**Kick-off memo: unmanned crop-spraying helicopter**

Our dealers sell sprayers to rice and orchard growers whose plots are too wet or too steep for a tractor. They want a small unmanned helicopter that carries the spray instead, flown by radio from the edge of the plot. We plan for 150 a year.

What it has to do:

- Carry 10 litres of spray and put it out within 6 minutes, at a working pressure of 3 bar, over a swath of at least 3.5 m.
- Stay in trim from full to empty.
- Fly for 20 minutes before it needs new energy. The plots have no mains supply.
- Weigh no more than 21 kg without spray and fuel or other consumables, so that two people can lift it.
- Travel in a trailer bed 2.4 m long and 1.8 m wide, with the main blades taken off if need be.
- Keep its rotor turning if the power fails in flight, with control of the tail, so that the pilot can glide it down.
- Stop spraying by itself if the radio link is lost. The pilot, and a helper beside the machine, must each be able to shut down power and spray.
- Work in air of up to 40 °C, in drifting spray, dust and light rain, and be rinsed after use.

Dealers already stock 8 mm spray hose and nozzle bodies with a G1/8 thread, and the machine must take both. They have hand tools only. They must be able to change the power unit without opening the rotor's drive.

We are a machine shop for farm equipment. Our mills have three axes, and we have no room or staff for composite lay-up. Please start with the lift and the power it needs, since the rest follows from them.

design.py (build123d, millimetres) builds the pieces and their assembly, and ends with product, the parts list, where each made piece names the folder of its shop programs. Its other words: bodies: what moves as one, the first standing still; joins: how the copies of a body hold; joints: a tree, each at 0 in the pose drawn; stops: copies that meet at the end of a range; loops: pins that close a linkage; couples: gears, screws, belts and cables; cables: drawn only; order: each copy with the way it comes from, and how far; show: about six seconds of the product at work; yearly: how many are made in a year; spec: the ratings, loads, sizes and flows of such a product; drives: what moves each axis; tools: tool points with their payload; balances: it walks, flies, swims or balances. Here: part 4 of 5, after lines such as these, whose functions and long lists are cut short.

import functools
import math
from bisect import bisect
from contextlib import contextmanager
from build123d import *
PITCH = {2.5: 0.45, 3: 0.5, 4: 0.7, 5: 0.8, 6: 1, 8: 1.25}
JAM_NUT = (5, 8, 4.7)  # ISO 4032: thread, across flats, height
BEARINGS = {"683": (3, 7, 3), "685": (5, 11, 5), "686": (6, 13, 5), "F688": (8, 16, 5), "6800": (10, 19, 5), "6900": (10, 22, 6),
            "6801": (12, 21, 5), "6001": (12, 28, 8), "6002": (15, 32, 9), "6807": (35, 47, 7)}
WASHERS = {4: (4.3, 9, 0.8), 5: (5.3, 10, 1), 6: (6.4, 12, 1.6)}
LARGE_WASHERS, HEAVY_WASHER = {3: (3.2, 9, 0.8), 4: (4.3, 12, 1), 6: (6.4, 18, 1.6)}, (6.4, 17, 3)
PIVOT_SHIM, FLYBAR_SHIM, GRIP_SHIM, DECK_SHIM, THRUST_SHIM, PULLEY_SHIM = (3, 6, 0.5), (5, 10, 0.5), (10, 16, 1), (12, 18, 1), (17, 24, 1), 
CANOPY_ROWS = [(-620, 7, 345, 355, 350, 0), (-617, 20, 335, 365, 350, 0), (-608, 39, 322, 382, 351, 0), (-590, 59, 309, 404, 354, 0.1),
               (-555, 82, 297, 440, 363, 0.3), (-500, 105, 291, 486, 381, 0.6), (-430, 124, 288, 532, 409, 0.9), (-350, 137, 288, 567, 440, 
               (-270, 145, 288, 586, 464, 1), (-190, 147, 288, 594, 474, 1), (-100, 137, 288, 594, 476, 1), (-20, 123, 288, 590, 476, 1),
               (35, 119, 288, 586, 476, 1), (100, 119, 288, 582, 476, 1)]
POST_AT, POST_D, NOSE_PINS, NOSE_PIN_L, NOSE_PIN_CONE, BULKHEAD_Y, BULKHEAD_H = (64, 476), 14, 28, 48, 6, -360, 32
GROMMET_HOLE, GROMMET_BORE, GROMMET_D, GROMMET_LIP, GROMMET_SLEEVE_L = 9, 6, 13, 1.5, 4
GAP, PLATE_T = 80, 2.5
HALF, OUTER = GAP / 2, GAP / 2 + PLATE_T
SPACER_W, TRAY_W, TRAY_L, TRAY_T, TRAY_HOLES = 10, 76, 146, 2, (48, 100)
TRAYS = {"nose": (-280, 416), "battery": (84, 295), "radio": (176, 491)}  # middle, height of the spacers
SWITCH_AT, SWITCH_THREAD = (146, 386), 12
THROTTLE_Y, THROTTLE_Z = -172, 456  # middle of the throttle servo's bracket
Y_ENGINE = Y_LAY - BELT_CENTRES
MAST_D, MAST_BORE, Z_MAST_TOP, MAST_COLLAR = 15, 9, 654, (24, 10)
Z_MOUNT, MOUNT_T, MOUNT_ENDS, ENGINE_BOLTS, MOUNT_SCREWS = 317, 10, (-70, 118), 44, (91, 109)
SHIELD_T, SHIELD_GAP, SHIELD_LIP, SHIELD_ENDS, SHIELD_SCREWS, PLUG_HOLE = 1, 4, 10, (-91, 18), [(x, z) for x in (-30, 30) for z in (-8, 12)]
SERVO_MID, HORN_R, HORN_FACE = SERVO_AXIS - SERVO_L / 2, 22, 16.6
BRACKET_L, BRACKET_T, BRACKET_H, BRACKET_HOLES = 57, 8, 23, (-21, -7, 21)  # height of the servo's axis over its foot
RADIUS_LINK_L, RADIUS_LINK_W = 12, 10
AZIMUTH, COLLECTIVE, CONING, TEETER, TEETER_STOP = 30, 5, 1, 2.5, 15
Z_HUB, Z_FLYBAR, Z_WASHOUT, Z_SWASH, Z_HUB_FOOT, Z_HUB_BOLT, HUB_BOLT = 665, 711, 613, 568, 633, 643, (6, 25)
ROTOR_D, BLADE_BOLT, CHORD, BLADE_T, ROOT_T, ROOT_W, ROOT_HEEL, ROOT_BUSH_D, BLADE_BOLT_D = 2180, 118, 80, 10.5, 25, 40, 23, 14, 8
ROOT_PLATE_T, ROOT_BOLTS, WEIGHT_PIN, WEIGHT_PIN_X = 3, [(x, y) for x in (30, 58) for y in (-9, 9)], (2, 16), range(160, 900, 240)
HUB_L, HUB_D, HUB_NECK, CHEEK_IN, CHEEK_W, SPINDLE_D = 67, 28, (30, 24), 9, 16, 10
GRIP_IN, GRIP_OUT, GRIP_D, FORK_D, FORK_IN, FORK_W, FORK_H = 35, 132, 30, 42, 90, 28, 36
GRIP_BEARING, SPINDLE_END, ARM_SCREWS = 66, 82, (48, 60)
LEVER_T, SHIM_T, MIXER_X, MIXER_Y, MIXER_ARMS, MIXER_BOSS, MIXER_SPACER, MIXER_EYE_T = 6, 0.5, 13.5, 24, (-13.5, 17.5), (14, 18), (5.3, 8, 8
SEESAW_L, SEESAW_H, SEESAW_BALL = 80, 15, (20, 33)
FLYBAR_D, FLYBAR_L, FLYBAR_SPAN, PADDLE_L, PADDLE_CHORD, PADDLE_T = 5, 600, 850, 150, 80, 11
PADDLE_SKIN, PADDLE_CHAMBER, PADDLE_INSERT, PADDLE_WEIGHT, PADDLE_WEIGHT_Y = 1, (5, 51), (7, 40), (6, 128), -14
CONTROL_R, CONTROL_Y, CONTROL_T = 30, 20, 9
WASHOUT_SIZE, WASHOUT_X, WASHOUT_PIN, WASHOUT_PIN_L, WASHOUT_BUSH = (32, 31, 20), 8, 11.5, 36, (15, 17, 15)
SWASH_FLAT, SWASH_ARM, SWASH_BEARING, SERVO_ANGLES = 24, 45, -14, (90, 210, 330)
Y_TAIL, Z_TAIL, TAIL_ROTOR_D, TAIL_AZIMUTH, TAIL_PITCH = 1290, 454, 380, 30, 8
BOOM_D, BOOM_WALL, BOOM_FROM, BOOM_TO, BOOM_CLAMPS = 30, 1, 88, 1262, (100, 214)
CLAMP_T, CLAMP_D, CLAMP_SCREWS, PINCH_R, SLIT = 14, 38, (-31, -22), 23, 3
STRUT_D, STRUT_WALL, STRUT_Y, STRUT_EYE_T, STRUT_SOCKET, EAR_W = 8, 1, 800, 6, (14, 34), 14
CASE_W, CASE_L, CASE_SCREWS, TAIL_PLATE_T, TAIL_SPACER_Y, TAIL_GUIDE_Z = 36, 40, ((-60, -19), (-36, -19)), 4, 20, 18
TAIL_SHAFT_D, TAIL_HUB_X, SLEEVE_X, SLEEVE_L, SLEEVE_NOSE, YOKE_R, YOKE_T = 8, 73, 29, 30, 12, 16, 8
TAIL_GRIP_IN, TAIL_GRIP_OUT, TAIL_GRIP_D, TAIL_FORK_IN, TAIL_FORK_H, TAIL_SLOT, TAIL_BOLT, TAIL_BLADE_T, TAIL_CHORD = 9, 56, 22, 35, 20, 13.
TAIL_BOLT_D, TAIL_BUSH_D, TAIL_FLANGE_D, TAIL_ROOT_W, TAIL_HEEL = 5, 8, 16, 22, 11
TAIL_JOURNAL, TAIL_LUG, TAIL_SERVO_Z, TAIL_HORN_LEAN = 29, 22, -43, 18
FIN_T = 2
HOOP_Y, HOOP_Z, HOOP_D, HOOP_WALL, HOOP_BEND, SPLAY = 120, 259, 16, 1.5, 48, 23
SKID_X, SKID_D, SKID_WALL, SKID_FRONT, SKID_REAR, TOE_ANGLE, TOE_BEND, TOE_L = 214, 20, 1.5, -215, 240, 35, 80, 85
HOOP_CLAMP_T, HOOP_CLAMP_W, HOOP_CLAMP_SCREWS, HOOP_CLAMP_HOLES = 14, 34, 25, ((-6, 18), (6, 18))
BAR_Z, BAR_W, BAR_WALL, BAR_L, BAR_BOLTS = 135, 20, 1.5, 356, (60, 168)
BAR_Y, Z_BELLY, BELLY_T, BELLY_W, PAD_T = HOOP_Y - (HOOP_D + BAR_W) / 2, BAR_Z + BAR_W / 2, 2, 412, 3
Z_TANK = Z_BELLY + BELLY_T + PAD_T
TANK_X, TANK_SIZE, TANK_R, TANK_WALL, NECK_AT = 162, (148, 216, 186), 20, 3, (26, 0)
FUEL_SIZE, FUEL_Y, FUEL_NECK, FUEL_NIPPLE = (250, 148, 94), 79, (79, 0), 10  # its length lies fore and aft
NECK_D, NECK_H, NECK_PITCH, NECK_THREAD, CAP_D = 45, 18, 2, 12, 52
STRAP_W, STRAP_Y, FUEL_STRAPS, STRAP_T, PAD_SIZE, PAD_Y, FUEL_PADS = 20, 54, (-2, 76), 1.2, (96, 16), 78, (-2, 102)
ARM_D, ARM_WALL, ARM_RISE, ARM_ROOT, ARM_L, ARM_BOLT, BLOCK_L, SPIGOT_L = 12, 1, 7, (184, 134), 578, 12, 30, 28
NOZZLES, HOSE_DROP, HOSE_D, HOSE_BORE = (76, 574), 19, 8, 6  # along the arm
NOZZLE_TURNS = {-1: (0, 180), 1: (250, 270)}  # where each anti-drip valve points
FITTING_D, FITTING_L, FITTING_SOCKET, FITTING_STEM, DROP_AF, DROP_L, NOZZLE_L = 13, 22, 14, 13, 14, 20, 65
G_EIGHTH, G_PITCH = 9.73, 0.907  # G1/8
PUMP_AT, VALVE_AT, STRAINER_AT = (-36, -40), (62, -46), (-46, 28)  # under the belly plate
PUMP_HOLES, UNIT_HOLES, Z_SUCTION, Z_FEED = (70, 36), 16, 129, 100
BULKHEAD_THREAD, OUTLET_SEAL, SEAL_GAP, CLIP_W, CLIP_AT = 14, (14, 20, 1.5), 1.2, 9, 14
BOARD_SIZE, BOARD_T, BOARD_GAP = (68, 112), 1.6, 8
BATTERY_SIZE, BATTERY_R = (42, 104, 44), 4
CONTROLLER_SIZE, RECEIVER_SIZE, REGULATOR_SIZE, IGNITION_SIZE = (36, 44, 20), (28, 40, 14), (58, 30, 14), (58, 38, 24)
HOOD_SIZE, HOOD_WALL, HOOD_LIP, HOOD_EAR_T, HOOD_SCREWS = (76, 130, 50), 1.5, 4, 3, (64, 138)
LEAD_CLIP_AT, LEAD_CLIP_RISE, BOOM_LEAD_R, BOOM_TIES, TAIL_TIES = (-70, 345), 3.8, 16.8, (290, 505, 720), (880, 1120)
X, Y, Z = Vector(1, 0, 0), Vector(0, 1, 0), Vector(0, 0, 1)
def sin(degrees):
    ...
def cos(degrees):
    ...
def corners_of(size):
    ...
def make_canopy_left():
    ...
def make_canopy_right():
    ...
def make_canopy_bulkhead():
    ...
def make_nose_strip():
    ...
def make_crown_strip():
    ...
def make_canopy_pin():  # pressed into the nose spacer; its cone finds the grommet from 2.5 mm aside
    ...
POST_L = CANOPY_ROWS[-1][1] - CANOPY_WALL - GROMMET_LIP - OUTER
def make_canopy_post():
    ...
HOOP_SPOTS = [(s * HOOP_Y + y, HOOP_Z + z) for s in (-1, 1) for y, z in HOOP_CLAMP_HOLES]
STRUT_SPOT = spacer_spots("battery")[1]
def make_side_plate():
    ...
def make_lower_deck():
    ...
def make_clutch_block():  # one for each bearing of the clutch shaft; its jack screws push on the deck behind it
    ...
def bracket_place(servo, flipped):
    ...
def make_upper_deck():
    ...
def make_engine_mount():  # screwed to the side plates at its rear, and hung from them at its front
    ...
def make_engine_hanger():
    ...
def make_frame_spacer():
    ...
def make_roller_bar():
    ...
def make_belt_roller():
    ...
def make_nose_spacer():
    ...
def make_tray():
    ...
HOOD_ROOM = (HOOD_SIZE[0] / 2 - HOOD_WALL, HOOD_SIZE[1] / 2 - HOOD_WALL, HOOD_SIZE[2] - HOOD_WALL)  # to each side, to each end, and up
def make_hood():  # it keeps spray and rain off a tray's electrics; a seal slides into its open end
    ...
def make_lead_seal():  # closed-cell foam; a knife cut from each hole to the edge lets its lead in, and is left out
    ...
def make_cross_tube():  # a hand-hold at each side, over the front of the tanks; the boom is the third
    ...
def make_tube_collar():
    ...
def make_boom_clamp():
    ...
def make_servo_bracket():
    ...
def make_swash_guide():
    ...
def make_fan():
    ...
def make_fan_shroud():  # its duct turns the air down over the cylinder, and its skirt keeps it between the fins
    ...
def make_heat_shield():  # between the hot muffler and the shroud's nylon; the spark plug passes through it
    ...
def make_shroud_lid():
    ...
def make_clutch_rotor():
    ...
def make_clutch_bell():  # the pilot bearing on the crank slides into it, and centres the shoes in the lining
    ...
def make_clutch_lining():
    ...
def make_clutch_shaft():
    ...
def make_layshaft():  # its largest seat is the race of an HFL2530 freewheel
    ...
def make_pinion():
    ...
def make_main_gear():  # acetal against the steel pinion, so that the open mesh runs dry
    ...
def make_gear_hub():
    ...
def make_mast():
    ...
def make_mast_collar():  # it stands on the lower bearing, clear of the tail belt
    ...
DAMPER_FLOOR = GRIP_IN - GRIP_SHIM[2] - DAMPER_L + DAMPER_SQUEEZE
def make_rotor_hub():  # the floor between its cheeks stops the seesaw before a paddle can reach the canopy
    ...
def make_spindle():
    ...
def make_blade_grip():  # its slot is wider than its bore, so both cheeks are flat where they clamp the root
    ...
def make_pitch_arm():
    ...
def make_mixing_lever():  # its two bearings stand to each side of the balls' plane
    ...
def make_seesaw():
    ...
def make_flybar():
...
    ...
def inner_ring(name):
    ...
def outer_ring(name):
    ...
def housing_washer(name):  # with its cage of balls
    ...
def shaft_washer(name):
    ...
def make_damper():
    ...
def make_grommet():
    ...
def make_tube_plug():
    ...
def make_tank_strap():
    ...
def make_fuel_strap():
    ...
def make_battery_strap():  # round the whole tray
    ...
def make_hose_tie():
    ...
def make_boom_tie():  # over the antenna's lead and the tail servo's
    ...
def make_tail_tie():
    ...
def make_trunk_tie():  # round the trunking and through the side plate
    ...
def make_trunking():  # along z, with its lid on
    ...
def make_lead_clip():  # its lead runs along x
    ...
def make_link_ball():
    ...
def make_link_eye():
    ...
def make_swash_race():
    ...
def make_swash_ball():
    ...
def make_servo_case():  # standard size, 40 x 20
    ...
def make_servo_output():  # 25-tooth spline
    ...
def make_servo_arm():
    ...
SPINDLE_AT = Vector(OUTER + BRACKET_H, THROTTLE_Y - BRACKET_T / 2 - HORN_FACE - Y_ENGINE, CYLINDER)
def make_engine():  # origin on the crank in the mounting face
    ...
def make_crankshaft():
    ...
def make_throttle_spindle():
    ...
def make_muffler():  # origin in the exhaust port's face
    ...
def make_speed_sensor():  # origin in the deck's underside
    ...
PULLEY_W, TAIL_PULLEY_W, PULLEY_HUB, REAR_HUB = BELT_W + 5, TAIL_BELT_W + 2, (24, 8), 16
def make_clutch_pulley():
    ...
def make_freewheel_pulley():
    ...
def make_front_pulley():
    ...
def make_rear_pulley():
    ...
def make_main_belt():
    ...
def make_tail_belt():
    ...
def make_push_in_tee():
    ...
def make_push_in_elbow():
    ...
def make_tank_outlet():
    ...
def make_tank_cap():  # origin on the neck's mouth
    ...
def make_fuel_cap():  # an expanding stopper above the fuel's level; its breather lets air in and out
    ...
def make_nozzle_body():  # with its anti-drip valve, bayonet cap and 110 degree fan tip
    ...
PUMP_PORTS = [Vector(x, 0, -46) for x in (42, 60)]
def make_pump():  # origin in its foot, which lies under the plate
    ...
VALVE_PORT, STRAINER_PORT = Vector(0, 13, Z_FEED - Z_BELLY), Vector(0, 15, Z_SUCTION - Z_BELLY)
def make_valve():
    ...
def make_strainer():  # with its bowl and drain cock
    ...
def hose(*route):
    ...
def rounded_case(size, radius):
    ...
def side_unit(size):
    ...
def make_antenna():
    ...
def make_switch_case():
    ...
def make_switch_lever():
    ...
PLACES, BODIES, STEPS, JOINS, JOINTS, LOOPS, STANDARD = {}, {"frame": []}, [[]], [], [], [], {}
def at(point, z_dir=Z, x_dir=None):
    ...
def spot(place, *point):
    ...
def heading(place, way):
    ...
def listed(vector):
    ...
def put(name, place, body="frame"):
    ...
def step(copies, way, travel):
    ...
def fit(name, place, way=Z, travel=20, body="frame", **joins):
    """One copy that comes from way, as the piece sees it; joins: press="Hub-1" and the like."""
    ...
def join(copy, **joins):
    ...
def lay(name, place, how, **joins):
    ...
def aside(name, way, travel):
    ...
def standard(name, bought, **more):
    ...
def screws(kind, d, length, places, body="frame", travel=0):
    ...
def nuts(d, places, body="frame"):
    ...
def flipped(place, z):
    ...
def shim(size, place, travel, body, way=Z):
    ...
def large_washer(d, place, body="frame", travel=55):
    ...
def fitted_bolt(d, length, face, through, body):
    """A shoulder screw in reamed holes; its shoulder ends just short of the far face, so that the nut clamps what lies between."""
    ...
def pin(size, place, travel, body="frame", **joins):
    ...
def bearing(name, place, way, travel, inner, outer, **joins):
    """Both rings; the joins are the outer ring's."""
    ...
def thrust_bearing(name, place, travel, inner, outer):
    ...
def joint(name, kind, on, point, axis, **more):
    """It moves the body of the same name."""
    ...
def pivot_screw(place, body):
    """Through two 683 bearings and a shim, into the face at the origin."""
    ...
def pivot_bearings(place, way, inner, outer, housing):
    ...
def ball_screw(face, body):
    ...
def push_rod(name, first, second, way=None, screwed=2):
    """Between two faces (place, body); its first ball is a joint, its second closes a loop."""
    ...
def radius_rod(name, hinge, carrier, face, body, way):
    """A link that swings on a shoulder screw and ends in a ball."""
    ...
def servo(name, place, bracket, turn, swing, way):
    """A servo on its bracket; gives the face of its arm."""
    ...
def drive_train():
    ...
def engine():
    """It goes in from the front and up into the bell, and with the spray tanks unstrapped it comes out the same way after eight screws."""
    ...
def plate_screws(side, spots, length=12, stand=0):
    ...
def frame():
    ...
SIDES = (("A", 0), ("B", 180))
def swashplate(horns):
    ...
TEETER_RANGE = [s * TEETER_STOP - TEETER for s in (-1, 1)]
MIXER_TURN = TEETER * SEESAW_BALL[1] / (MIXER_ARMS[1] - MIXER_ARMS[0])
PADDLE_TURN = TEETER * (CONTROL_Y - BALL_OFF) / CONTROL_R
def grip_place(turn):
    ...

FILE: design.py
def blade_grip(side, turn):
    name, grip = f"blade pitch {side}", grip_place(turn)
    along = lambda x: grip * at((x, 0, 0), X, Y)
    width = BEARINGS["6900"][2]
    fit("Damper", along(DAMPER_FLOOR), Z, 64, "main rotor")
    shim(GRIP_SHIM, along(GRIP_IN - GRIP_SHIM[2]), 52, "main rotor")
    with aside(f"grip {side}", heading(grip, X), 80):
        body = fit("Blade grip", grip, body=name)
        bearing("6900", along(GRIP_IN), -Z, 10, "main rotor", name, press=body)
        bearing("6900", along(GRIP_BEARING), Z, 70, "main rotor", name, press=body)
        fit("Pitch arm", grip, -Y, 15, name)
        screws("Cap", 3, 12, [grip * at((x, -FORK_W / 2 - LEVER_T, 0), -Y) for x in ARM_SCREWS], name)
    shim(THRUST_SHIM, along(GRIP_BEARING + width), 62, name)
    thrust_bearing("51100", along(GRIP_BEARING + width + THRUST_SHIM[2]), 62, "main rotor", name)
    fit(standard("Heavy washer M6", "heavy washer DIN 7349 M6, {} x {} x {}, zinc steel".format(*HEAVY_WASHER), material="steel", finish="zinc steel"), along(SPINDLE_END), Z, 55, "main rotor")
    screws("Cap", 6, 16, [along(SPINDLE_END + HEAVY_WASHER[2])], "main rotor")
    joint(name, "hinge", "main rotor", along(GRIP_BEARING).position, heading(grip, -X))
    mixer, seat_face = f"mixer {side}", grip * at((MIXER_X, -MIXER_Y, 0), -Y, X) * Rot(0, 0, -MIXER_TURN * cos(turn))
    shim(FLYBAR_SHIM, seat_face, 10, name)
    with aside(mixer, heading(seat_face, Z), 15):
        along_boss = lambda z: seat_face * Pos(0, 0, SHIM_T + z)
        housing, ring = fit("Mixing lever", along_boss(0), body=mixer), BEARINGS["685"][2]
        bearing("685", along_boss(0), Z, 20, name, mixer, press=housing)
        fit("Mixer spacer", along_boss(ring), Z, 15, name)
        bearing("685", along_boss(MIXER_BOSS[1] - ring), Z, 8, name, mixer, press=housing)
    screws("Button", 5, 25, [along_boss(MIXER_BOSS[1])], name)
    joint(mixer, "hinge", name, spot(seat_face, 0, 0, SHIM_T), heading(seat_face, Z))
    return [(seat_face * Pos(x, 0, SHIM_T + LEVER_T), mixer) for x in MIXER_ARMS]


def rotor_head(washout_arms):
    rocker = HEAD_TURN * Location((0, 0, Z_FLYBAR), (TEETER, 0, 0))
    cheeks = [rocker * at((s * (CHEEK_IN - SHIM_T), 0, 0), X * s) for s in (-1, 1)]
    with aside("hub", Z, 55):
        hub = fit("Rotor hub", HEAD, body="main rotor")
        for s in (-1, 1):
            pin((3, WASHOUT_PIN_L), HEAD_TURN * at((s * WASHOUT_PIN, 0, Z_HUB_FOOT + 8), -Z), 12, "main rotor", press=hub)
        for cheek in cheeks:
            pivot_bearings(cheek, Z, "flybar teeter", "main rotor", hub)
    fitted_bolt(*HUB_BOLT, HEAD_TURN * at((0, HUB_NECK[1] / 2, Z_HUB_BOLT), Y), HUB_NECK[1], "main rotor")
    with aside("seesaw", Z, 25):
        seesaw = fit("Seesaw", rocker, body="flybar teeter")
        for s in (-1, 1):
            bearing("685", rocker * at((0, s * (SEESAW_L / 2 - BEARINGS["685"][2]), 0), Y * s), Z, 8, "paddle pitch", "flybar teeter", press=seesaw)
    for cheek in cheeks:
        shim(PIVOT_SHIM, cheek, 15, "flybar teeter", heading(cheek.inverse(), Z))
        pivot_screw(cheek, "flybar teeter")
    fit("Spindle", HEAD * at((0, 0, 0), X, Y), Z, 120, "main rotor")
    fit("Flybar", rocker * at((0, 0, 0), Y, X), Z, 345, "paddle pitch")
    joint("flybar teeter", "hinge", "main rotor", rocker.position, heading(rocker, X), range=TEETER_RANGE, holds_by="load")  # the paddles fly it
    joint("paddle pitch", "hinge", "flybar teeter", rocker.position, heading(rocker, Y))
    mixers = {side: blade_grip(side, turn) for side, turn in SIDES}
    for side, turn in SIDES:
        near, far = rocker * Rot(0, 0, turn), rocker * Rot(0, PADDLE_TURN, 0) * Rot(0, 0, turn + 180)
        shim(FLYBAR_SHIM, far * at((0, SEESAW_L / 2, 0), Y), 265, "paddle pitch")
        fit("Control arm", far, Y, 285, "paddle pitch")
        screws("Set", 4, 5, [far * at((-FLYBAR_D / 2 - 5, SEESAW_L / 2 + SHIM_T + 4, 0), -X)], "paddle pitch")
        fit(standard("Jam nut", f"ISO4032 M{FLYBAR_D}"), far * at((0, PADDLE_ROOT - JAM_NUT[2], 0), Y), Z, 34, "paddle pitch")
        root = far * Rot(0, 0, 90) * Pos(PADDLE_ROOT, 0, 0)
        with aside(f"paddle {side}", heading(root, X), 30):
            paddle = fit("Paddle", root, body="paddle pitch")
            fit("Paddle insert", root * at((0, 0, 0), X), -Z, PADDLE_INSERT[1] + 5, "paddle pitch", glue=paddle)
            fit("Paddle weight", root * Pos(0, PADDLE_WEIGHT_Y, 0), -X, PADDLE_WEIGHT[1] + 5, "paddle pitch", glue=paddle)
        push_rod(f"paddle rod {side}", (washout_arms[side] * Pos(WASHOUT_ARMS[0], 0, LEVER_T), f"washout arm {side}"),
                 (far * at((CONTROL_R, CONTROL_Y, 0), -Y), "paddle pitch"), heading(far, X))
        push_rod(f"swash rod {side}", (HEAD_TURN * Rot(0, 0, turn) * at((0, -SWASH_FLAT, Z_SWASH), -Y), "swash tilt"), mixers[side][0])
        push_rod(f"flybar rod {side}", (near * at((SEESAW_BALL[0], -SEESAW_BALL[1], 0), X), "flybar teeter"), mixers[side][1])


def main_blades():
    for side, turn in SIDES:
        name, bolt = f"blade pitch {side}", grip_place(turn) * Pos(BLADE_BOLT, 0, 0)
        span = bolt * Rot(0, -CONING, 0)
        with aside(f"blade {side}", heading(bolt, X), 45):
            spar = fit("Main blade", span, body=name)
            fit("Trailing edge", span, Y, 10, name, glue=spar)
            weight = fit("Nose weight", span, -Y, 10, name, glue=spar)
            for x in WEIGHT_PIN_X:
                pin(WEIGHT_PIN, span * at((x, WEIGHT_PIN_Y + WEIGHT_PIN[1], 0), -Y), 20, name, glue=weight)
            fit("Root bush", bolt, Z, 28, name, glue=spar)
            for s in (-1, 1):
                fit("Root plate", bolt * Pos(0, 0, min(s * ROOT_T / 2, s * (ROOT_T / 2 - ROOT_PLATE_T))), Z * s, 10, name, glue=spar)
            heads = [bolt * Pos(x, y, ROOT_T / 2) for x, y in ROOT_BOLTS]
            screws("Cap", 4, 35, heads, name)
            nuts(4, [flipped(head, -ROOT_T) for head in heads], name)
        fitted_bolt(BLADE_BOLT_D, FORK_H - 1, bolt * Pos(0, 0, FORK_H / 2), FORK_H, name)


def tail_rotor():
    shaft_at = lambda z: TAIL * Pos(0, 0, z)
    ring = at((Z_RING - TAIL_HUB_X, Y_TAIL, Z_TAIL), X, Y)
    with aside("pitch slider", -X, 70):
        housing = fit("Slider ring", ring, body="slider bearing")
        bearing("6800", ring * Pos(0, 0, 1), Z, 10, "pitch slider", "slider bearing", glue=housing)
        sleeve = fit("Slider sleeve", shaft_at(Z_YOKE - SLEEVE_NOSE), Z, 32, "pitch slider")
        fit("Pitch yoke", shaft_at(Z_YOKE), -Z, 26, "pitch slider", glue=sleeve)
        pin((4, 24), ring * Pos(0, TAIL_GUIDE_Z, 0), 12, "slider bearing", press=housing)
    joint("pitch slider", "slide", "tail rotor", shaft_at(Z_YOKE).position, X)
    joint("slider bearing", "hinge", "pitch slider", ring.position, X)
    LOOPS.append({"between": ["frame", "slider bearing"], "type": "slot", "at": listed(spot(ring, 0, TAIL_GUIDE_Z, 0)), "axis": [0, 0, 1], "along": [1, 0, 0]})
    fit("Tail hub", TAIL, -Z, 20, "tail rotor")
    screws("Set", 4, 4, [TAIL * at((0, TAIL_SHAFT_D / 2 + 3.5, 0), Y)], "tail rotor")
    for side, turn in SIDES:
        name, arm = f"tail pitch {side}", TAIL * Rot(0, 0, turn)
        grip = arm * Rot(-TAIL_PITCH, 0, 0)
        along = lambda x: grip * at((x, 0, 0), X, Y)
        with aside(f"tail grip {side}", heading(grip, X), 30):
            body = fit("Tail grip", grip, body=name)
            bearing("686", along(TAIL_GRIP_IN), -Z, 8, "tail rotor", name, press=body)
        thrust_bearing("F6-12M", along(TAIL_THRUST), 35, "tail rotor", name)
        bearing("686", along(TAIL_JOURNAL - BEARINGS["686"][2]), Z, 30, "tail rotor", name, press=body)
        large_washer(3, along(TAIL_JOURNAL), "tail rotor", 25)
        screws("Cap", 3, 8, [along(TAIL_JOURNAL + LARGE_WASHERS[3][2])], "tail rotor")
        joint(name, "hinge", "tail rotor", along(TAIL_THRUST).position, heading(grip, -X))
        face = arm * at((TAIL_GRIP_IN, -YOKE_R, 0), -X)
        radius_rod(f"tail link {side}", arm * at((TAIL_BALL_X - RADIUS_LINK_W / 2, -YOKE_R, Z_YOKE + YOKE_T / 2), X), "pitch slider", face, name, heading(arm, -Y))
        ball_screw(face, name)
        bolt = grip * Pos(TAIL_BOLT, 0, 0)
        with aside(f"tail blade {side}", heading(bolt, X), 24):
            root = fit("Tail blade", bolt, body=name)
            for place in (bolt, flipped(bolt, 0)):
                fit("Tail bush", place, Z, 8, name, glue=root)
        fitted_bolt(TAIL_BOLT_D, TAIL_FORK_H, flipped(bolt, -TAIL_FORK_H / 2), TAIL_FORK_H, name)
    return ring * at((-4, -TAIL_LUG, BEARINGS["6800"][2] / 2 + 1), -X), "slider bearing"


def tail(clamps):
    beside = lambda x, y=0, z=0: (x, Y_TAIL + y, Z_TAIL + z)
    with aside("boom", Y, Y_TAIL):
        boom = fit("Tail boom", at((0, BOOM_FROM, Z_TAIL), Y))
        fit("Strut clamp", at((0, STRUT_Y, Z_TAIL), -Y, X), -Z, 480, clamp=boom)
        fit("Tail case", Pos(0, BOOM_TO, Z_TAIL), Y, 45, clamp=boom)
        screws("Cap", 4, 16, [at((-EAR_W / 2 - 2, BOOM_TO + y, Z_TAIL + PINCH_R), -X) for y in CASE_PINCH])
    for s in (-1, 1):
        with aside(f"tail plate {s + 2}", X * s, 20):
            plate = fit("Tail plate", at(beside(min(s * CASE_W / 2, s * TAIL_OUTER)), X, Y))
            bearing("F688", at(beside(s * (TAIL_OUTER - BEARINGS["F688"][2])), X * s), -Z, 8, "tail rotor", "frame", press=plate)
        if s < 0:
            fit("Tail spacer", at(beside(-CASE_W / 2, TAIL_SPACER_Y), X), X, 20)
        else:
            fit("Tail fin", at(beside(TAIL_OUTER), X, Y))
            screws("Cap", 3, 12, [at(beside(TAIL_OUTER + FIN_T, y, z), X) for y, z in CASE_SCREWS])
        screws("Cap", 3, 12, [at(beside(s * TAIL_OUTER, y, z), X * s) for y, z in ((TAIL_SPACER_Y, 0), *CASE_SCREWS * (s < 0))])
    fit("Rear pulley", TAIL * Pos(0, 0, TAIL_HUB_X), heading(TAIL.inverse(), Z), 40, "tail rotor")
    shim(PULLEY_SHIM, TAIL * Pos(0, 0, TAIL_HUB_X + REAR_HUB), 35, "tail rotor", heading(TAIL.inverse(), Z))
    fit("Tail shaft", TAIL, Z, 108, "tail rotor")
    screws("Set", 4, 4, [TAIL * at((0, TAIL_SHAFT_D / 2 + 3.5, TAIL_PULLEY_SCREW), Y)], "tail rotor")
    joint("tail rotor", "hinge", "frame", beside(TAIL_OUTER), -X)
    horn = servo("tail servo", TAIL_SERVO, bracket_place(TAIL_SERVO, True), TAIL_HORN_LEAN, [-13, 13], -X)
    screws("Button", 3, 10, [at(p + X * FIN_T, X) for p in FIN_FEET])
    push_rod("tail rod", horn, tail_rotor(), -Z)
    screws("Cap", 4, 16, [at((EAR_W / 2 + 2, y, Z_TAIL + PINCH_R), X) for y in BOOM_CLAMPS])
    join(boom, clamp=clamps)
    for s in (-1, 1):
        a, b = [Vector(s * p.X, p.Y, p.Z) for p in (STRUT_FROM, STRUT_TO)]
        along, flat = (b - a).normalized(), Vector(0, b.Y - a.Y, b.Z - a.Z)
        with aside(f"strut {s + 2}", X * s, 30):
            strut = fit("Strut", at(a + along * (STRUT_SPAN - STRUT_L) / 2, along))
            for place in (at(a, -X * s, flat), at(b, X * s, -flat)):
                fit("Strut end", place, -Vector(cos(STRUT_TOE), 0, sin(STRUT_TOE)), 22, glue=strut)
        plate_screws(s, [STRUT_SPOT], 16, STRUT_EYE_T)
    eye = at(STRUT_TO + X * STRUT_EYE_T / 2, X)
    screws("Cap", 4, 35, [eye])
    nuts(4, [flipped(eye, -EAR_W - 2 * STRUT_EYE_T)])
    fit("Antenna", Pos(0, STRUT_Y, Z_TAIL + ANTENNA_SEAT), Z, 10)
    for y in BOOM_TIES + TAIL_TIES:
        lay("Boom tie" if y in BOOM_TIES else "Tail tie", at((0, y, Z_TAIL), Y, -X), "tied", tie=boom)


def arm_place(side, along=0):
    """On the spray arm's axis, x outward along it."""
    return Location((0, -BAR_Y, 0), (0, 0, 90 - 90 * side)) * Location((ARM_ROOT[0], 0, ARM_ROOT[1]), (0, -ARM_RISE, 0)) * Pos(along, 0, 0)


def under_plate(xy, offset=(0, 0, 0)):
    return Vector(*xy, Z_BELLY) + Vector(offset)


SUCTION_TEE, STRAINER_ELBOW = [under_plate(STRAINER_AT, (0, s * (STRAINER_PORT.Y + FITTING_STEM), STRAINER_PORT.Z)) for s in (-1, 1)]
FEED_TEE, VALVE_ELBOW = [under_plate(VALVE_AT, (0, s * (VALVE_PORT.Y + FITTING_STEM), VALVE_PORT.Z)) for s in (-1, 1)]
VALVE_INLET = Vector(sin(20), 0, -cos(20))  # the elbow is swivelled away from the pump, for a wide bend in the hose
HOSE_TIES = {-1: 232, 1: 372}


def arm_socket(side, along, way, run):
    place = arm_place(side, along)
    return spot(place, 0, 0, -HOSE_DROP), heading(place, X * way), run


def arm_hose(side, sags):
    """Tied up to the arm once; sags: along the arm, and how far below it."""
    points = sorted([*sags, *[(HOSE_TIES[side] + k, (ARM_D + HOSE_D) / 2) for k in (-30, 30)]])
    return arm_socket(side, NOZZLES[0], 1, 20), [spot(arm_place(side, along), 0, 0, -drop) for along, drop in points], arm_socket(side, NOZZLES[1], -1, 24)


HOSES = {
    "Right suction hose": ((Vector(-OUTLET_X, 0, Z_SUCTION), X, 16), [(-117, 0, Z_SUCTION - 6)], (SUCTION_TEE, -X, 16)),
    "Left suction hose": ((Vector(OUTLET_X, 0, Z_SUCTION), -X, 30), [(70, 0, Z_SUCTION - 9)], (SUCTION_TEE, X, 30)),
    "Pump inlet hose": ((STRAINER_ELBOW, -Z, 46), [(-16, 42, 30), (4, -6, 30)], (under_plate(PUMP_AT, PUMP_PORTS[0]), -Z, 24)),
    "Pump outlet hose": ((under_plate(PUMP_AT, PUMP_PORTS[1]), -Z, 10), [(28, -60, 32), (66, -50, 14)], (VALVE_ELBOW, VALVE_INLET, 45)),
    "Right feed hose": ((FEED_TEE, -X, 120), [(-118, -84, 42), (-160, -91, 42), (-178, -98, 86)], arm_socket(-1, NOZZLES[0], -1, 34)),
    "Left feed hose": ((FEED_TEE, X, 24), [(152, -86, 76)], arm_socket(1, NOZZLES[0], -1, 34)),
    "Right arm hose": arm_hose(-1, [(420, 40)]),
    "Left arm hose": arm_hose(1, [(205, 36)]),
}


def spray_arm(side):
    """Gives its tee and its elbow."""
    fittings = []
    with aside(f"spray arm {side + 2}", X * side, 35):
        fit("Arm block", Location((side * BAR_L / 2, -BAR_Y, BAR_Z), (0, 0, 90 - 90 * side)))
        fit("Spray arm", arm_place(side) * at((0, 0, 0), X, -Z), Z, 28)
        bolt = at(spot(arm_place(side, ARM_BOLT), 0, 0, 0) - Y * BAR_W / 2, -Y)
        screws("Cap", 3, 25, [bolt])
        nuts(3, [flipped(bolt, -BAR_W)])
        for along, turn, kind in zip(NOZZLES, NOZZLE_TURNS[side], ("Push-in tee", "Push-in elbow")):
            middle, clip = arm_place(side, along) * Pos(0, 0, -HOSE_DROP), arm_place(side, along - CLIP_AT)
            fit("Nozzle clip", clip, Y, 15)
            with aside(f"nozzle {side + 2}.{along}", heading(clip, -Y), 40):
                fittings.append(fit(kind, middle * Rot(0, 0, 180)))
                fit("Nozzle drop", middle * Pos(0, 0, -FITTING_STEM), -Z, 10)
                fit("Nozzle body", middle * Location((0, 0, -FITTING_STEM - DROP_L), (0, 0, turn + 90 - 90 * side)), -Z, 10)
            fit("Nozzle clip", clip * Rot(0, 0, 180), Y, 15)
            bolt = clip * at((0, -9, CLIP_SCREW), -Y)
            screws("Cap", 3, 25, [bolt])
            nuts(3, [flipped(bolt, -18)])
    return fittings


def undercarriage():
    with aside("undercarriage", -Z, 110):
        hoops = [put("Hoop", Pos(0, s * HOOP_Y, HOOP_Z)) for s in (-1, 1)]
        step(hoops[:1], Z, 0)
        bars = []
        for s in (-1, 1):
            bars.append(fit("Cross bar", Pos(0, s * BAR_Y, BAR_Z), Y, 30, weld=hoops[s > 0]))
        step(hoops[1:], Y, 30)
        for s in (-1, 1):
            skid = Location((s * SKID_X, 0, SKID_D / 2), (0, -s * SPLAY, 0))
            tube_copy = fit("Skid", skid, -Z, 15, weld=hoops)
            for end in (at((0, SKID_REAR, 0), Y), at(TOE_TIP, TOE_WAY)):
                fit("Tube plug", skid * end, Z, 14, press=tube_copy)
        for x, y in corners_of((GAP - HOOP_CLAMP_T, 2 * HOOP_Y)):
            saddle = at((x, y, HOOP_Z), X, Y)
            fit("Hoop clamp", saddle, Y, 12, clamp=hoops[y > 0])
            fit("Hoop cap", saddle * Rot(0, 0, 180), Y, 12)
            screws("Cap", 4, 35, [Pos(x, y + s * HOOP_CLAMP_SCREWS / 2, HOOP_Z + HOOP_CLAMP_H) for s in (-1, 1)])
        with aside("belly plate", X, 420):
            belly = fit("Belly plate", Pos(0, 0, Z_BELLY))
            with aside("strainer", -Z, 30):
                fit("Strainer", Pos(under_plate(STRAINER_AT)))
                suction = fit("Push-in tee", at(SUCTION_TEE, -Y, X), Z, 10)
                filtered = fit("Push-in elbow", at(STRAINER_ELBOW, Y, -Z), Z, 10)
            with aside("valve", -Z, 30):
                fit("Valve", Pos(under_plate(VALVE_AT)))
                feed = fit("Push-in tee", at(FEED_TEE, -Y, X), Z, 10)
                pumped = fit("Push-in elbow", at(VALVE_ELBOW, Y, VALVE_INLET), Z, 10)
            pump = fit("Pump", Pos(under_plate(PUMP_AT)), -Z, 30)
            screws("Button", 3, 8, [Pos(x, y, Z_BELLY + BELLY_T) for x, y in PUMP_SPOTS + VALVE_SPOTS + STRAINER_SPOTS])
        ends = {s: spray_arm(s) for s in (-1, 1)}
        bolts = [Pos(x, s * BAR_Y, Z_BELLY + BELLY_T) for x in BAR_HOLES for s in (-1, 1)]
        screws("Button", 4, 30, bolts)
        nuts(4, [flipped(bolt, -BELLY_T - BAR_W) for bolt in bolts])
        pads = lambda x, ys: [fit("Pad", Pos(x, y, Z_BELLY + BELLY_T), Z, 10, glue=belly) for y in ys]
        pads(0, FUEL_PADS)
        fuel = fit("Fuel tank", FUEL, X, 200)
        fit("Fuel cap", FUEL_MOUTH, Z, 115, press=fuel)
        for y in FUEL_STRAPS:
            lay("Fuel strap", at((0, y, Z_TANK), -Y, X), "tied", tie=[fuel, belly])
        for s in (-1, 1):
            pads(s * (TANK_X - 4), (-PAD_Y, PAD_Y))
            place = Location((s * TANK_X, 0, Z_TANK), (0, 0, 90 - 90 * s))
            with aside(f"spray tank {s + 2}", Z, 140):
                can = fit("Spray tank", place)
                fit("Outlet seal", place * Pos(*NECK_AT, -(OUTLET_SEAL[2] + SEAL_GAP) / 2), -Z, 10)
                ends[s].append(fit("Tank outlet", place * Location((*NECK_AT, Z_SUCTION - Z_TANK), (0, 180, 0)), Z, 15))
                fit("Outlet nut", place * Pos(*NECK_AT, TANK_WALL), Z, 205)
                fit("Tank cap", place * Pos(*NECK_AT, TANK_SIZE[2] + NECK_H), Z, 18)
            for t in (-1, 1):
                lay("Tank strap", place * at((0, t * STRAP_Y, 0), -Y, X), "tied", tie=[can, belly])
        sockets = [(ends[-1][2], suction), (ends[1][2], suction), (filtered, pump), (pump, pumped), (feed, ends[-1][0]), (feed, ends[1][0]), ends[-1][:2], ends[1][:2]]
        hoses = [lay(name, Location(), "threaded", press=list(pair)) for name, pair in zip(HOSES, sockets)]
        for k, s in enumerate((-1, 1)):
            lay("Hose tie", arm_place(s, HOSE_TIES[s]) * at((0, 0, 0), X, Y), "tied", tie=[hoses[k - 2], f"Spray arm-{k + 1}"])
    for s in (-1, 1):
        plate_screws(s, HOOP_SPOTS)


def tray_place(name):
    y, z = TRAYS[name]
    return Pos(0, y, z + SPACER_W / 2 + TRAY_T)


BOARD = tray_place("nose") * Pos(0, 0, BOARD_GAP)
BATTERY = tray_place("battery") * Pos(0, 0, PAD_T)
CONTROLLER, RECEIVER = [tray_place("radio") * Pos(0, y, PAD_T) for y in (-16, 32)]


def hood_place(name):
    """Its seal faces the drive."""
    return tray_place(name) * Rot(0, 0, 180 * (name == "radio"))


def seal_place(name):
    """The nose's leads pass high, over the board, and the radio's low."""
    return hood_place(name) * at((0, HOOD_ROOM[1], HOOD_ROOM[2] / 2), -Y, X if name == "nose" else -X)


def hood(name):
    top = hood_place(name)
    with aside(f"{name} hood", Z, 80):
        fit("Hood", top)
        step([put("Lead seal", seal_place(name))], -Z, HOOD_SIZE[2])
    screws("Button", 3, 10, [top * Pos(x, y, HOOD_EAR_T) for x, y in corners_of(HOOD_SCREWS)])
    nuts(3, [flipped(top * Pos(x, y, 0), -TRAY_T) for x, y in corners_of(HOOD_SCREWS)])


def electrics():
    for name, way in (("nose", -Y), ("battery", Y), ("radio", Y)):
        top, corners = tray_place(name), corners_of(TRAY_HOLES)
        tray = fit("Tray", top * Pos(0, 0, -TRAY_T), way, 150)
        if name == "nose":
            step([put("Board spacer", top * Pos(x, y, 0)) for x, y in corners], Z, 75)
            fit("Power board", BOARD, Z, 70)
            screws("Cap", 3, 20, [BOARD * Pos(x, y, BOARD_T) for x, y in corners])
            hood(name)
            continue
        screws("Button", 3, 10, [top * Pos(x, y, 0) for x, y in corners])
        pads = [fit("Pad", top * Location((s * (PAD_SIZE[1] + 1) / 2, 0, 0), (0, 0, 90)), way, 125, glue=tray) for s in (-1, 1)]
        if name == "battery":
            pack = fit("Battery", BATTERY, Y, 130)
            for s in (-1, 1):
                lay("Battery strap", BATTERY * at((0, s * 22, 0), -Y, X), "tied", tie=[pack, tray])
        else:
            fit("Flight controller", CONTROLLER, glue=pads)
            fit("Receiver", RECEIVER, glue=pads)
            hood(name)

def canopy():
    wall = CANOPY_ROWS[-1][1]
    with aside("canopy", -Y, 440):
        left = fit("Canopy left", Location())
        inside = [fit(name, Location(), -X, 140, glue=left) for name in ("Nose strip", "Crown strip", "Canopy bulkhead")]
        fit("Canopy right", Location(), -X, 140, glue=[left, *inside])
        for s in (-1, 1):
            fit("Grommet", at((s * NOSE_PINS / 2, BULKHEAD_Y, TRAYS["nose"][1]), Y), Z, 8)
            fit("Grommet", at((s * wall, *POST_AT), X * s), Z, 8)
    for s in (-1, 1):
        end = at((s * (OUTER + POST_L), *POST_AT), X * s)
        fit("Grommet sleeve", end)
        large_washer(4, end * Pos(0, 0, GROMMET_SLEEVE_L))
        screws("Button", 4, 12, [end * Pos(0, 0, GROMMET_SLEEVE_L + LARGE_WASHERS[4][2])])


HEAD_TURN = Rot(0, 0, AZIMUTH)
HEAD = HEAD_TURN * Pos(0, 0, Z_HUB)
TAIL = at((-TAIL_HUB_X, Y_TAIL, Z_TAIL), X, (0, cos(TAIL_AZIMUTH), sin(TAIL_AZIMUTH)))
ENGINE, ENGINE_DROP = Pos(0, Y_ENGINE, Z_MOUNT), 25
THROTTLE = ENGINE * at(SPINDLE_AT, -Y, X)
THROTTLE_SERVO = at((OUTER + BRACKET_H, THROTTLE_Y - BRACKET_T / 2, THROTTLE_Z + SERVO_MID), -Y, -Z)
FUEL = Location((0, FUEL_Y, Z_TANK), (0, 0, 90))
FUEL_MOUTH = FUEL * Pos(*FUEL_NECK, FUEL_SIZE[2] + NECK_H)
SWASH_SERVOS, SWITCHES = ("rear servo", "right servo", "left servo"), {-1: "stop switch", 1: "main switch"}

servo_horns = drive_train()
boom_clamps = frame()
engine()
rotor_head(swashplate(servo_horns))
electrics()
tail(boom_clamps)
undercarriage()
canopy()
main_blades()


def copies(name, piece):
    return [place * piece for place in PLACES[name]]


if __name__ == "__main__":
    assembly = Compound(children=[
        *copies("Side plate", make_side_plate()),  # Side plate
        *copies("Lower deck", make_lower_deck()),  # Lower deck
        *copies("Upper deck", make_upper_deck()),  # Upper deck
        *copies("Engine mount", make_engine_mount()),  # Engine mount
        *copies("Engine hanger", make_engine_hanger()),  # Engine hanger
        *copies("Clutch block", make_clutch_block()),  # Clutch block
        *copies("Roller bar", make_roller_bar()),  # Roller bar
        *copies("Belt roller", make_belt_roller()),  # Belt roller
        *copies("Frame spacer", make_frame_spacer()),  # Frame spacer
        *copies("Nose spacer", make_nose_spacer()),  # Nose spacer
        *copies("Tray", make_tray()),  # Tray
        *copies("Tube collar", make_tube_collar()),  # Tube collar
        *copies("Boom clamp", make_boom_clamp()),  # Boom clamp
        *copies("Servo bracket", make_servo_bracket()),  # Servo bracket
        *copies("Fan shroud", make_fan_shroud()),  # Fan shroud
        *copies("Shroud lid", make_shroud_lid()),  # Shroud lid
        *copies("Heat shield", make_heat_shield()),  # Heat shield
        *copies("Canopy post", make_canopy_post()),  # Canopy post
        *copies("Tail boom", make_tail_boom()),  # Tail boom
        *copies("Strut", make_strut()),  # Strut
        *copies("Strut clamp", make_strut_clamp()),  # Strut clamp
        *copies("Tail case", make_tail_case()),  # Tail case
        *copies("Tail plate", make_tail_plate()),  # Tail plate
        *copies("Tail spacer", make_tail_spacer()),  # Tail spacer
        *copies("Hoop clamp", make_hoop_clamp()),  # Hoop clamp
        *copies("Hoop cap", make_hoop_cap()),  # Hoop cap
        *copies("Spray arm", make_spray_arm()),  # Spray arm
        *copies("Cross tube", make_cross_tube()),  # Cross tube
        *copies("Fan", make_fan()),  # Fan
        *copies("Mast collar", make_mast_collar()),  # Mast collar
        *copies("Root bush", make_root_bush()),  # Root bush
        *copies("Tail bush", make_tail_bush()),  # Tail bush
        *copies("Skid", make_skid()),  # Skid
        *copies("Cross bar", make_cross_bar()),  # Cross bar
        *copies("Belly plate", make_belly_plate()),  # Belly plate
        *copies("Arm block", make_arm_block()),  # Arm block
        *copies("Hoop", make_hoop()),  # Hoop
        *copies("Tail fin", make_tail_fin()),  # Tail fin
        *copies("Gear hub", make_gear_hub()),  # Gear hub
        *copies("Clutch bell", make_clutch_bell()),  # Clutch bell
        *copies("Rotor hub", make_rotor_hub()),  # Rotor hub
        *copies("Blade grip", make_blade_grip()),  # Blade grip
        *copies("Pitch arm", make_pitch_arm()),  # Pitch arm
        *copies("Mixing lever", make_mixing_lever()),  # Mixing lever
        *copies("Seesaw", make_seesaw()),  # Seesaw
        *copies("Control arm", make_control_arm()),  # Control arm
        *copies("Washout base", make_washout_base()),  # Washout base
        *copies("Washout arm", make_washout_arm()),  # Washout arm
        *copies("Swash inner ring", make_swash_inner_ring()),  # Swash inner ring
        *copies("Swash outer ring", make_swash_outer_ring()),  # Swash outer ring
        *copies("Tail grip", make_tail_grip()),  # Tail grip
        *copies("Pitch yoke", make_pitch_yoke()),  # Pitch yoke
        *copies("Slider ring", make_slider_ring()),  # Slider ring
        *copies("Clutch shaft", make_clutch_shaft()),  # Clutch shaft
        *copies("Mast", make_mast()),  # Mast
        *copies("Spindle", make_spindle()),  # Spindle
        *copies("Tail shaft", make_tail_shaft()),  # Tail shaft
        *copies("Layshaft", make_layshaft()),  # Layshaft
        *copies("Pinion", make_pinion()),  # Pinion
        *copies("Clutch rotor", make_clutch_rotor()),  # Clutch rotor
        *copies("Main gear", make_main_gear()),  # Main gear
        *copies("Tail hub", make_tail_hub()),  # Tail hub
        *copies("Swash guide", make_swash_guide()),  # Swash guide
        *copies("Radius link", make_radius_link()),  # Radius link
        *copies("Clutch lining", make_clutch_lining()),  # Clutch lining
        *copies("Guide sleeve", make_guide_sleeve()),  # Guide sleeve
        *copies("Guide roller", make_guide_roller()),  # Guide roller
        *copies("Slider sleeve", make_slider_sleeve()),  # Slider sleeve
        *copies("Strut end", make_strut_end()),  # Strut end
        *copies("Nozzle clip", make_nozzle_clip()),  # Nozzle clip
        *copies("Canopy bulkhead", make_canopy_bulkhead()),  # Canopy bulkhead
        *copies("Nose strip", make_nose_strip()),  # Nose strip
        *copies("Crown strip", make_crown_strip()),  # Crown strip
        *copies("Canopy pin", make_canopy_pin()),  # Canopy pin
        *copies("Hood", make_hood()),  # Hood
        *copies("Lead seal", make_lead_seal()),  # Lead seal
        *copies("Tail blade", make_tail_blade()),  # Tail blade
        *copies("Canopy left", make_canopy_left()),  # Canopy left
        *copies("Canopy right", make_canopy_right()),  # Canopy right
        *copies("Main blade", make_main_blade()),  # Main blade
        *copies("Nose weight", make_nose_weight()),  # Nose weight
        *copies("Trailing edge", make_trailing_edge()),  # Trailing edge
        *copies("Root plate", make_root_plate()),  # Root plate
        *copies("Pad", make_pad()),  # Pad
        *copies("Power board", make_power_board()),  # Power board
        *copies("Flybar", make_flybar()),  # Flybar
        *copies("Paddle", make_paddle()),  # Paddle
        *copies("Paddle insert", make_paddle_insert()),  # Paddle insert
        *copies("Paddle weight", make_paddle_weight()),  # Paddle weight
        *copies("Spray tank", make_spray_tank()),  # Spray tank
        *copies("Fuel tank", make_fuel_tank()),  # Fuel tank
        *copies("Nozzle drop", make_nozzle_drop()),  # Nozzle drop
        *copies("Engine", make_engine()),  # Engine
        *copies("Crankshaft", make_crankshaft()),  # Crankshaft
        *copies("Throttle spindle", make_throttle_spindle()),  # Throttle spindle
        *copies("Muffler", make_muffler()),  # Muffler
        *copies("Ignition box", side_unit(IGNITION_SIZE)),  # Ignition box
        *copies("Speed sensor", make_speed_sensor()),  # Speed sensor
        *copies("Clutch pulley", make_clutch_pulley()),  # Clutch pulley
        *copies("Freewheel pulley", make_freewheel_pulley()),  # Freewheel pulley
        *copies("Front pulley", make_front_pulley()),  # Front pulley
        *copies("Rear pulley", make_rear_pulley()),  # Rear pulley
        *copies("Main belt", make_main_belt()),  # Main belt
        *copies("Tail belt", make_tail_belt()),  # Tail belt
        *copies("Servo case", make_servo_case()),  # Servo case
        *copies("Servo output", make_servo_output()),  # Servo output
        *copies("Servo arm", make_servo_arm()),  # Servo arm
        *copies("Link ball", make_link_ball()),  # Link ball
        *copies("Link eye", make_link_eye()),  # Link eye
        *copies("Swash race", make_swash_race()),  # Swash race
        *copies("Swash ball", make_swash_ball()),  # Swash ball
        *copies("Washout bush", washer(MAST_D + 0.03, *WASHOUT_BUSH[1:])),  # Washout bush
        *copies("Swash bush", washer(MAST_D + 0.03, *WASHOUT_BUSH[1:])),  # Swash bush
        *copies("Mixer spacer", washer(*MIXER_SPACER)),  # Mixer spacer
        *copies("Shoulder screw 4x10", shoulder_screw(4, 10)),  # Shoulder screw 4x10
        *copies("Shoulder screw 5x20", shoulder_screw(5, 20)),  # Shoulder screw 5x20
        *copies("Shoulder screw 6x25", shoulder_screw(6, 25)),  # Shoulder screw 6x25
        *copies("Shoulder screw 8x35", shoulder_screw(8, 35)),  # Shoulder screw 8x35
        *copies("Grommet", make_grommet()),  # Grommet
        *copies("Grommet sleeve", washer(4.3, GROMMET_BORE, GROMMET_SLEEVE_L)),  # Grommet sleeve
        *copies("Tube plug", make_tube_plug()),  # Tube plug
        *copies("Tank strap", make_tank_strap()),  # Tank strap
        *copies("Fuel strap", make_fuel_strap()),  # Fuel strap
        *copies("Battery strap", make_battery_strap()),  # Battery strap
        *copies("Hose tie", make_hose_tie()),  # Hose tie
        *copies("Boom tie", make_boom_tie()),  # Boom tie
        *copies("Tail tie", make_tail_tie()),  # Tail tie
        *copies("Trunking", make_trunking()),  # Trunking
        *copies("Trunk tie", make_trunk_tie()),  # Trunk tie
        *copies("Lead clip", make_lead_clip()),  # Lead clip
        *copies("Tank cap", make_tank_cap()),  # Tank cap
        *copies("Fuel cap", make_fuel_cap()),  # Fuel cap
        *copies("Tank outlet", make_tank_outlet()),  # Tank outlet
        *copies("Outlet nut", thin_nut(BULKHEAD_THREAD, 19, 5)),  # Outlet nut
        *copies("Outlet seal", washer(*OUTLET_SEAL)),  # Outlet seal
        *copies("Push-in tee", make_push_in_tee()),  # Push-in tee
        *copies("Push-in elbow", make_push_in_elbow()),  # Push-in elbow
        *copies("Nozzle body", make_nozzle_body()),  # Nozzle body
        *copies("Pump", make_pump()),  # Pump
        *copies("Valve", make_valve()),  # Valve
        *copies("Strainer", make_strainer()),  # Strainer
        *copies("Right suction hose", hose(*HOSES["Right suction hose"])),  # Right suction hose
        *copies("Left suction hose", hose(*HOSES["Left suction hose"])),  # Left suction hose
        *copies("Pump inlet hose", hose(*HOSES["Pump inlet hose"])),  # Pump inlet hose
        *copies("Pump outlet hose", hose(*HOSES["Pump outlet hose"])),  # Pump outlet hose
        *copies("Right feed hose", hose(*HOSES["Right feed hose"])),  # Right feed hose
        *copies("Left feed hose", hose(*HOSES["Left feed hose"])),  # Left feed hose
        *copies("Right arm hose", hose(*HOSES["Right arm hose"])),  # Right arm hose
        *copies("Left arm hose", hose(*HOSES["Left arm hose"])),  # Left arm hose
        *copies("Battery", rounded_case(BATTERY_SIZE, BATTERY_R)),  # Battery
        *copies("Servo regulator", side_unit(REGULATOR_SIZE)),  # Servo regulator
        *copies("Flight controller", rounded_case(CONTROLLER_SIZE, 1.5)),  # Flight controller
        *copies("Receiver", rounded_case(RECEIVER_SIZE, 1.5)),  # Receiver
        *copies("Antenna", make_antenna()),  # Antenna
        *copies("Switch case", make_switch_case()),  # Switch case
        *copies("Switch lever", make_switch_lever()),  # Switch lever
        *copies("Switch nut", thin_nut(SWITCH_THREAD, 14, 2.5)),  # Switch nut
        *copies("Board spacer", washer(3.2, 6, BOARD_GAP)),  # Board spacer
        *copies("Shield spacer", washer(3.2, 6, SHIELD_GAP)),  # Shield spacer
        *copies("Bearing 6002 inner", inner_ring("6002")),  # Bearing 6002 inner
        *copies("Bearing 6002 outer", outer_ring("6002")),  # Bearing 6002 outer
        *copies("Bearing 6001 inner", inner_ring("6001")),  # Bearing 6001 inner
        *copies("Bearing 6001 outer", outer_ring("6001")),  # Bearing 6001 outer
        *copies("Bearing 6801 inner", inner_ring("6801")),  # Bearing 6801 inner
        *copies("Bearing 6801 outer", outer_ring("6801")),  # Bearing 6801 outer
        *copies("Magnet", dowel(4, 0, 2)),  # Magnet
        *copies("Dowel 4x20", dowel(4, 0, 20)),  # Dowel 4x20
        *copies("Dowel 5x12", dowel(5, 0, 12)),  # Dowel 5x12
        *copies("Dowel 5x24", dowel(5, 0, 24)),  # Dowel 5x24
        *copies("Dowel 2x16", dowel(2, 0, 16)),  # Dowel 2x16
        *copies("Set screw M4x20", set_screw(4, 20)),  # Set screw M4x20
        *copies("Shim 12x18x1", washer(*DECK_SHIM)),  # Shim 12x18x1
        *copies("Key 4", parallel_key(4)),  # Key 4
        *copies("Set screw M4x6", set_screw(4, 6)),  # Set screw M4x6
        *copies("Key 5", parallel_key(5)),  # Key 5
        *copies("Set screw M4x4", set_screw(4, 4)),  # Set screw M4x4
        *copies("Cap screw M3x10", cap_screw(3, 10)),  # Cap screw M3x10
        *copies("Button screw M3x8", button_screw(3, 8)),  # Button screw M3x8
        *copies("Cap screw M3x16", cap_screw(3, 16)),  # Cap screw M3x16
        *copies("Cap screw M5x16", cap_screw(5, 16)),  # Cap screw M5x16
        *copies("Large washer M6", washer(*LARGE_WASHERS[6])),  # Large washer M6
        *copies("Button screw M6x16", button_screw(6, 16)),  # Button screw M6x16
        *copies("Button screw M4x12", button_screw(4, 12)),  # Button screw M4x12
        *copies("Lock nut M3", lock_nut(3)),  # Lock nut M3
        *copies("Button screw M5x12", button_screw(5, 12)),  # Button screw M5x12
        *copies("Button screw M5x20", button_screw(5, 20)),  # Button screw M5x20
        *copies("Button screw M5x25", button_screw(5, 25)),  # Button screw M5x25
        *copies("Button screw M3x12", button_screw(3, 12)),  # Button screw M3x12
        *copies("Washer M4", washer(*WASHERS[4])),  # Washer M4
        *copies("Washer M5", washer(*WASHERS[5])),  # Washer M5
        *copies("Washer M6", washer(*WASHERS[6])),  # Washer M6
        *copies("Heavy washer M6", washer(*HEAVY_WASHER)),  # Heavy washer M6
        *copies("Lock nut M6", lock_nut(6)),  # Lock nut M6
        *copies("Rod M3x150", dowel(3, -150, 0)),  # Rod M3x150
        *copies("Button screw M3x10", button_screw(3, 10)),  # Button screw M3x10
        *copies("Cap screw M2.5x16", cap_screw(2.5, 16)),  # Cap screw M2.5x16
        *copies("Set screw M4x5", set_screw(4, 5)),  # Set screw M4x5
        *copies("Shim 3x6x0.5", washer(*PIVOT_SHIM)),  # Shim 3x6x0.5
        *copies("Bearing 683 inner", inner_ring("683")),  # Bearing 683 inner
        *copies("Bearing 683 outer", outer_ring("683")),  # Bearing 683 outer
        *copies("Rod M3x30", dowel(3, -30, 0)),  # Rod M3x30
        *copies("Cap screw M3x12", cap_screw(3, 12)),  # Cap screw M3x12
        *copies("Bearing 6807 inner", inner_ring("6807")),  # Bearing 6807 inner
        *copies("Bearing 6807 outer", outer_ring("6807")),  # Bearing 6807 outer
        *copies("Cap screw M2.5x35", cap_screw(2.5, 35)),  # Cap screw M2.5x35
        *copies("Dowel 3x36", dowel(3, 0, 36)),  # Dowel 3x36
        *copies("Lock nut M5", lock_nut(5)),  # Lock nut M5
        *copies("Bearing 685 inner", inner_ring("685")),  # Bearing 685 inner
        *copies("Bearing 685 outer", outer_ring("685")),  # Bearing 685 outer
        *copies("Damper", make_damper()),  # Damper
        *copies("Shim 10x16x1", washer(*GRIP_SHIM)),  # Shim 10x16x1
        *copies("Bearing 6900 inner", inner_ring("6900")),  # Bearing 6900 inner
        *copies("Bearing 6900 outer", outer_ring("6900")),  # Bearing 6900 outer
        *copies("Shim 17x24x1", washer(*THRUST_SHIM)),  # Shim 17x24x1
        *copies("Thrust bearing 51100 housing washer", housing_washer("51100")),  # Thrust bearing 51100 housing washer
        *copies("Thrust bearing 51100 shaft washer", shaft_washer("51100")),  # Thrust bearing 51100 shaft washer
        *copies("Cap screw M6x16", cap_screw(6, 16)),  # Cap screw M6x16
        *copies("Shim 5x10x0.5", washer(*FLYBAR_SHIM)),  # Shim 5x10x0.5
        *copies("Jam nut", thin_nut(*JAM_NUT)),  # Jam nut
        *copies("Rod M3x80", dowel(3, -80, 0)),  # Rod M3x80
        *copies("Rod M3x25", dowel(3, -25, 0)),  # Rod M3x25
        *copies("Cap screw M3x20", cap_screw(3, 20)),  # Cap screw M3x20
        *copies("Cap screw M4x16", cap_screw(4, 16)),  # Cap screw M4x16
        *copies("Bearing F688 inner", inner_ring("F688")),  # Bearing F688 inner
        *copies("Bearing F688 outer", outer_ring("F688")),  # Bearing F688 outer
        *copies("Shim 8x14x1", washer(*PULLEY_SHIM)),  # Shim 8x14x1
        *copies("Bearing 6800 inner", inner_ring("6800")),  # Bearing 6800 inner
        *copies("Bearing 6800 outer", outer_ring("6800")),  # Bearing 6800 outer
        *copies("Dowel 4x24", dowel(4, 0, 24)),  # Dowel 4x24
        *copies("Bearing 686 inner", inner_ring("686")),  # Bearing 686 inner
        *copies("Bearing 686 outer", outer_ring("686")),  # Bearing 686 outer
        *copies("Thrust bearing F6-12M housing washer", housing_washer("F6-12M")),  # Thrust bearing F6-12M housing washer
        *copies("Thrust bearing F6-12M shaft washer", shaft_washer("F6-12M")),  # Thrust bearing F6-12M shaft washer
        *copies("Large washer M3", washer(*LARGE_WASHERS[3])),  # Large washer M3
        *copies("Cap screw M3x8", cap_screw(3, 8)),  # Cap screw M3x8
        *copies("Rod M3x15", dowel(3, -15, 0)),  # Rod M3x15
        *copies("Lock nut M4", lock_nut(4)),  # Lock nut M4
        *copies("Rod M3x20", dowel(3, -20, 0)),  # Rod M3x20
        *copies("Button screw M4x16", button_screw(4, 16)),  # Button screw M4x16
        *copies("Cap screw M4x35", cap_screw(4, 35)),  # Cap screw M4x35
        *copies("Cap screw M3x25", cap_screw(3, 25)),  # Cap screw M3x25
        *copies("Button screw M4x30", button_screw(4, 30)),  # Button screw M4x30
        *copies("Large washer M4", washer(*LARGE_WASHERS[4])),  # Large washer M4
    ])


def made(name, material, finish, **more):
    return {name: {"folder": name.lower().replace(" ", "_"), "material": material, "finish": finish, **more}}


def thread(d, start, end, male=False, pitch=None):
    return {"male": male, "d": d, "pitch": pitch or PITCH[d], "from": listed(start), "to": listed(end)}


def unit(bought, material, finish, grams, *threads, **more):
    return {"bought": bought, "material": material, "finish": finish, "grams": grams, **({"threads": list(threads)} if threads else {}), **more}


def pipe_thread(start, way, length, male=False):
    return thread(G_EIGHTH, start, Vector(start) + way * length, male, G_PITCH)


def port_threads(port):
    return [t for s in (-1, 1) for t in (pipe_thread((0, s * port.Y, port.Z), -Y * s, 8), thread(3, (s * UNIT_HOLES / 2, 0, 0), (s * UNIT_HOLES / 2, 0, -7)))]


def neck_thread(neck_at, top):
    return [thread(NECK_D, (*neck_at, top + NECK_H), (*neck_at, top + NECK_H - NECK_THREAD - 1), True, NECK_PITCH)]


BLACK, BRIGHT, BLADE_PAINT = "black anodised", "aluminium", "#1c2026 paint"
MADE = [
    ("aluminium 6061-T6", BLACK, ["Side plate", "Lower deck", "Upper deck", "Engine mount", "Frame spacer", "Nose spacer", "Tray", "Tube collar", "Boom clamp", "Servo bracket", "Shroud lid",
                                  "Engine hanger", "Clutch block", "Roller bar", "Belt roller", "Root plate",
                                  "Canopy post", "Tail boom", "Strut", "Strut clamp", "Tail case", "Tail plate", "Tail spacer", "Hoop clamp", "Hoop cap", "Spray arm"]),
    ("aluminium 6061-T6", BRIGHT, ["Cross tube", "Fan", "Mast collar", "Root bush", "Tail bush", "Skid", "Cross bar", "Belly plate", "Arm block"]),
    ("aluminium 6061-T4", BRIGHT, ["Hoop"]),
    ("aluminium 6061-T6", "white paint", ["Tail fin"]),
    ("aluminium 7075-T6", BLACK, ["Gear hub", "Clutch bell", "Rotor hub", "Blade grip", "Pitch arm", "Mixing lever", "Seesaw", "Control arm", "Washout base", "Washout arm",
                                  "Swash inner ring", "Swash outer ring", "Tail grip", "Pitch yoke", "Slider ring"]),
    ("alloy steel 42CrMo4", "ground steel", ["Clutch shaft", "Spindle"]),
    ("alloy steel 42CrMo4", "hard chrome", ["Mast", "Tail shaft"]),
    ("stainless steel 304", "steel", ["Canopy pin", "Heat shield"]),
    ("case-hardening steel 16MnCr5", "ground steel", ["Layshaft"]),
    ("case-hardening steel 16MnCr5", "nickel plated", ["Pinion"]),
    ("alloy steel 42CrMo4", "blackened steel", ["Clutch rotor", "Tail hub"]),
    ("acetal (POM)", "black plastic", ["Swash guide", "Radius link", "Main gear"]),
    ("phenolic laminate", "brown plastic", ["Clutch lining"]),
    ("brass C360", "brass", ["Guide sleeve", "Guide roller", "Slider sleeve", "Paddle weight"]),
    ("PA12", "black plastic", ["Strut end", "Nozzle clip", "Fan shroud", "Hood"]),
    ("PA12", "white plastic", ["Canopy bulkhead", "Paddle"]),
    ("PA6-GF30", "white plastic", ["Tail blade"]),
    ("ABS", "white paint", ["Canopy left", "Canopy right"]),
    ("ash", BLADE_PAINT, ["Main blade"]),
    ("cedar", BLADE_PAINT, ["Trailing edge"]),
    ("brass CW617N", BLADE_PAINT, ["Nose weight"]),
    ("foam", "black foam", ["Pad", "Lead seal"]),
    ("FR4", "green plastic", ["Power board"]),
]
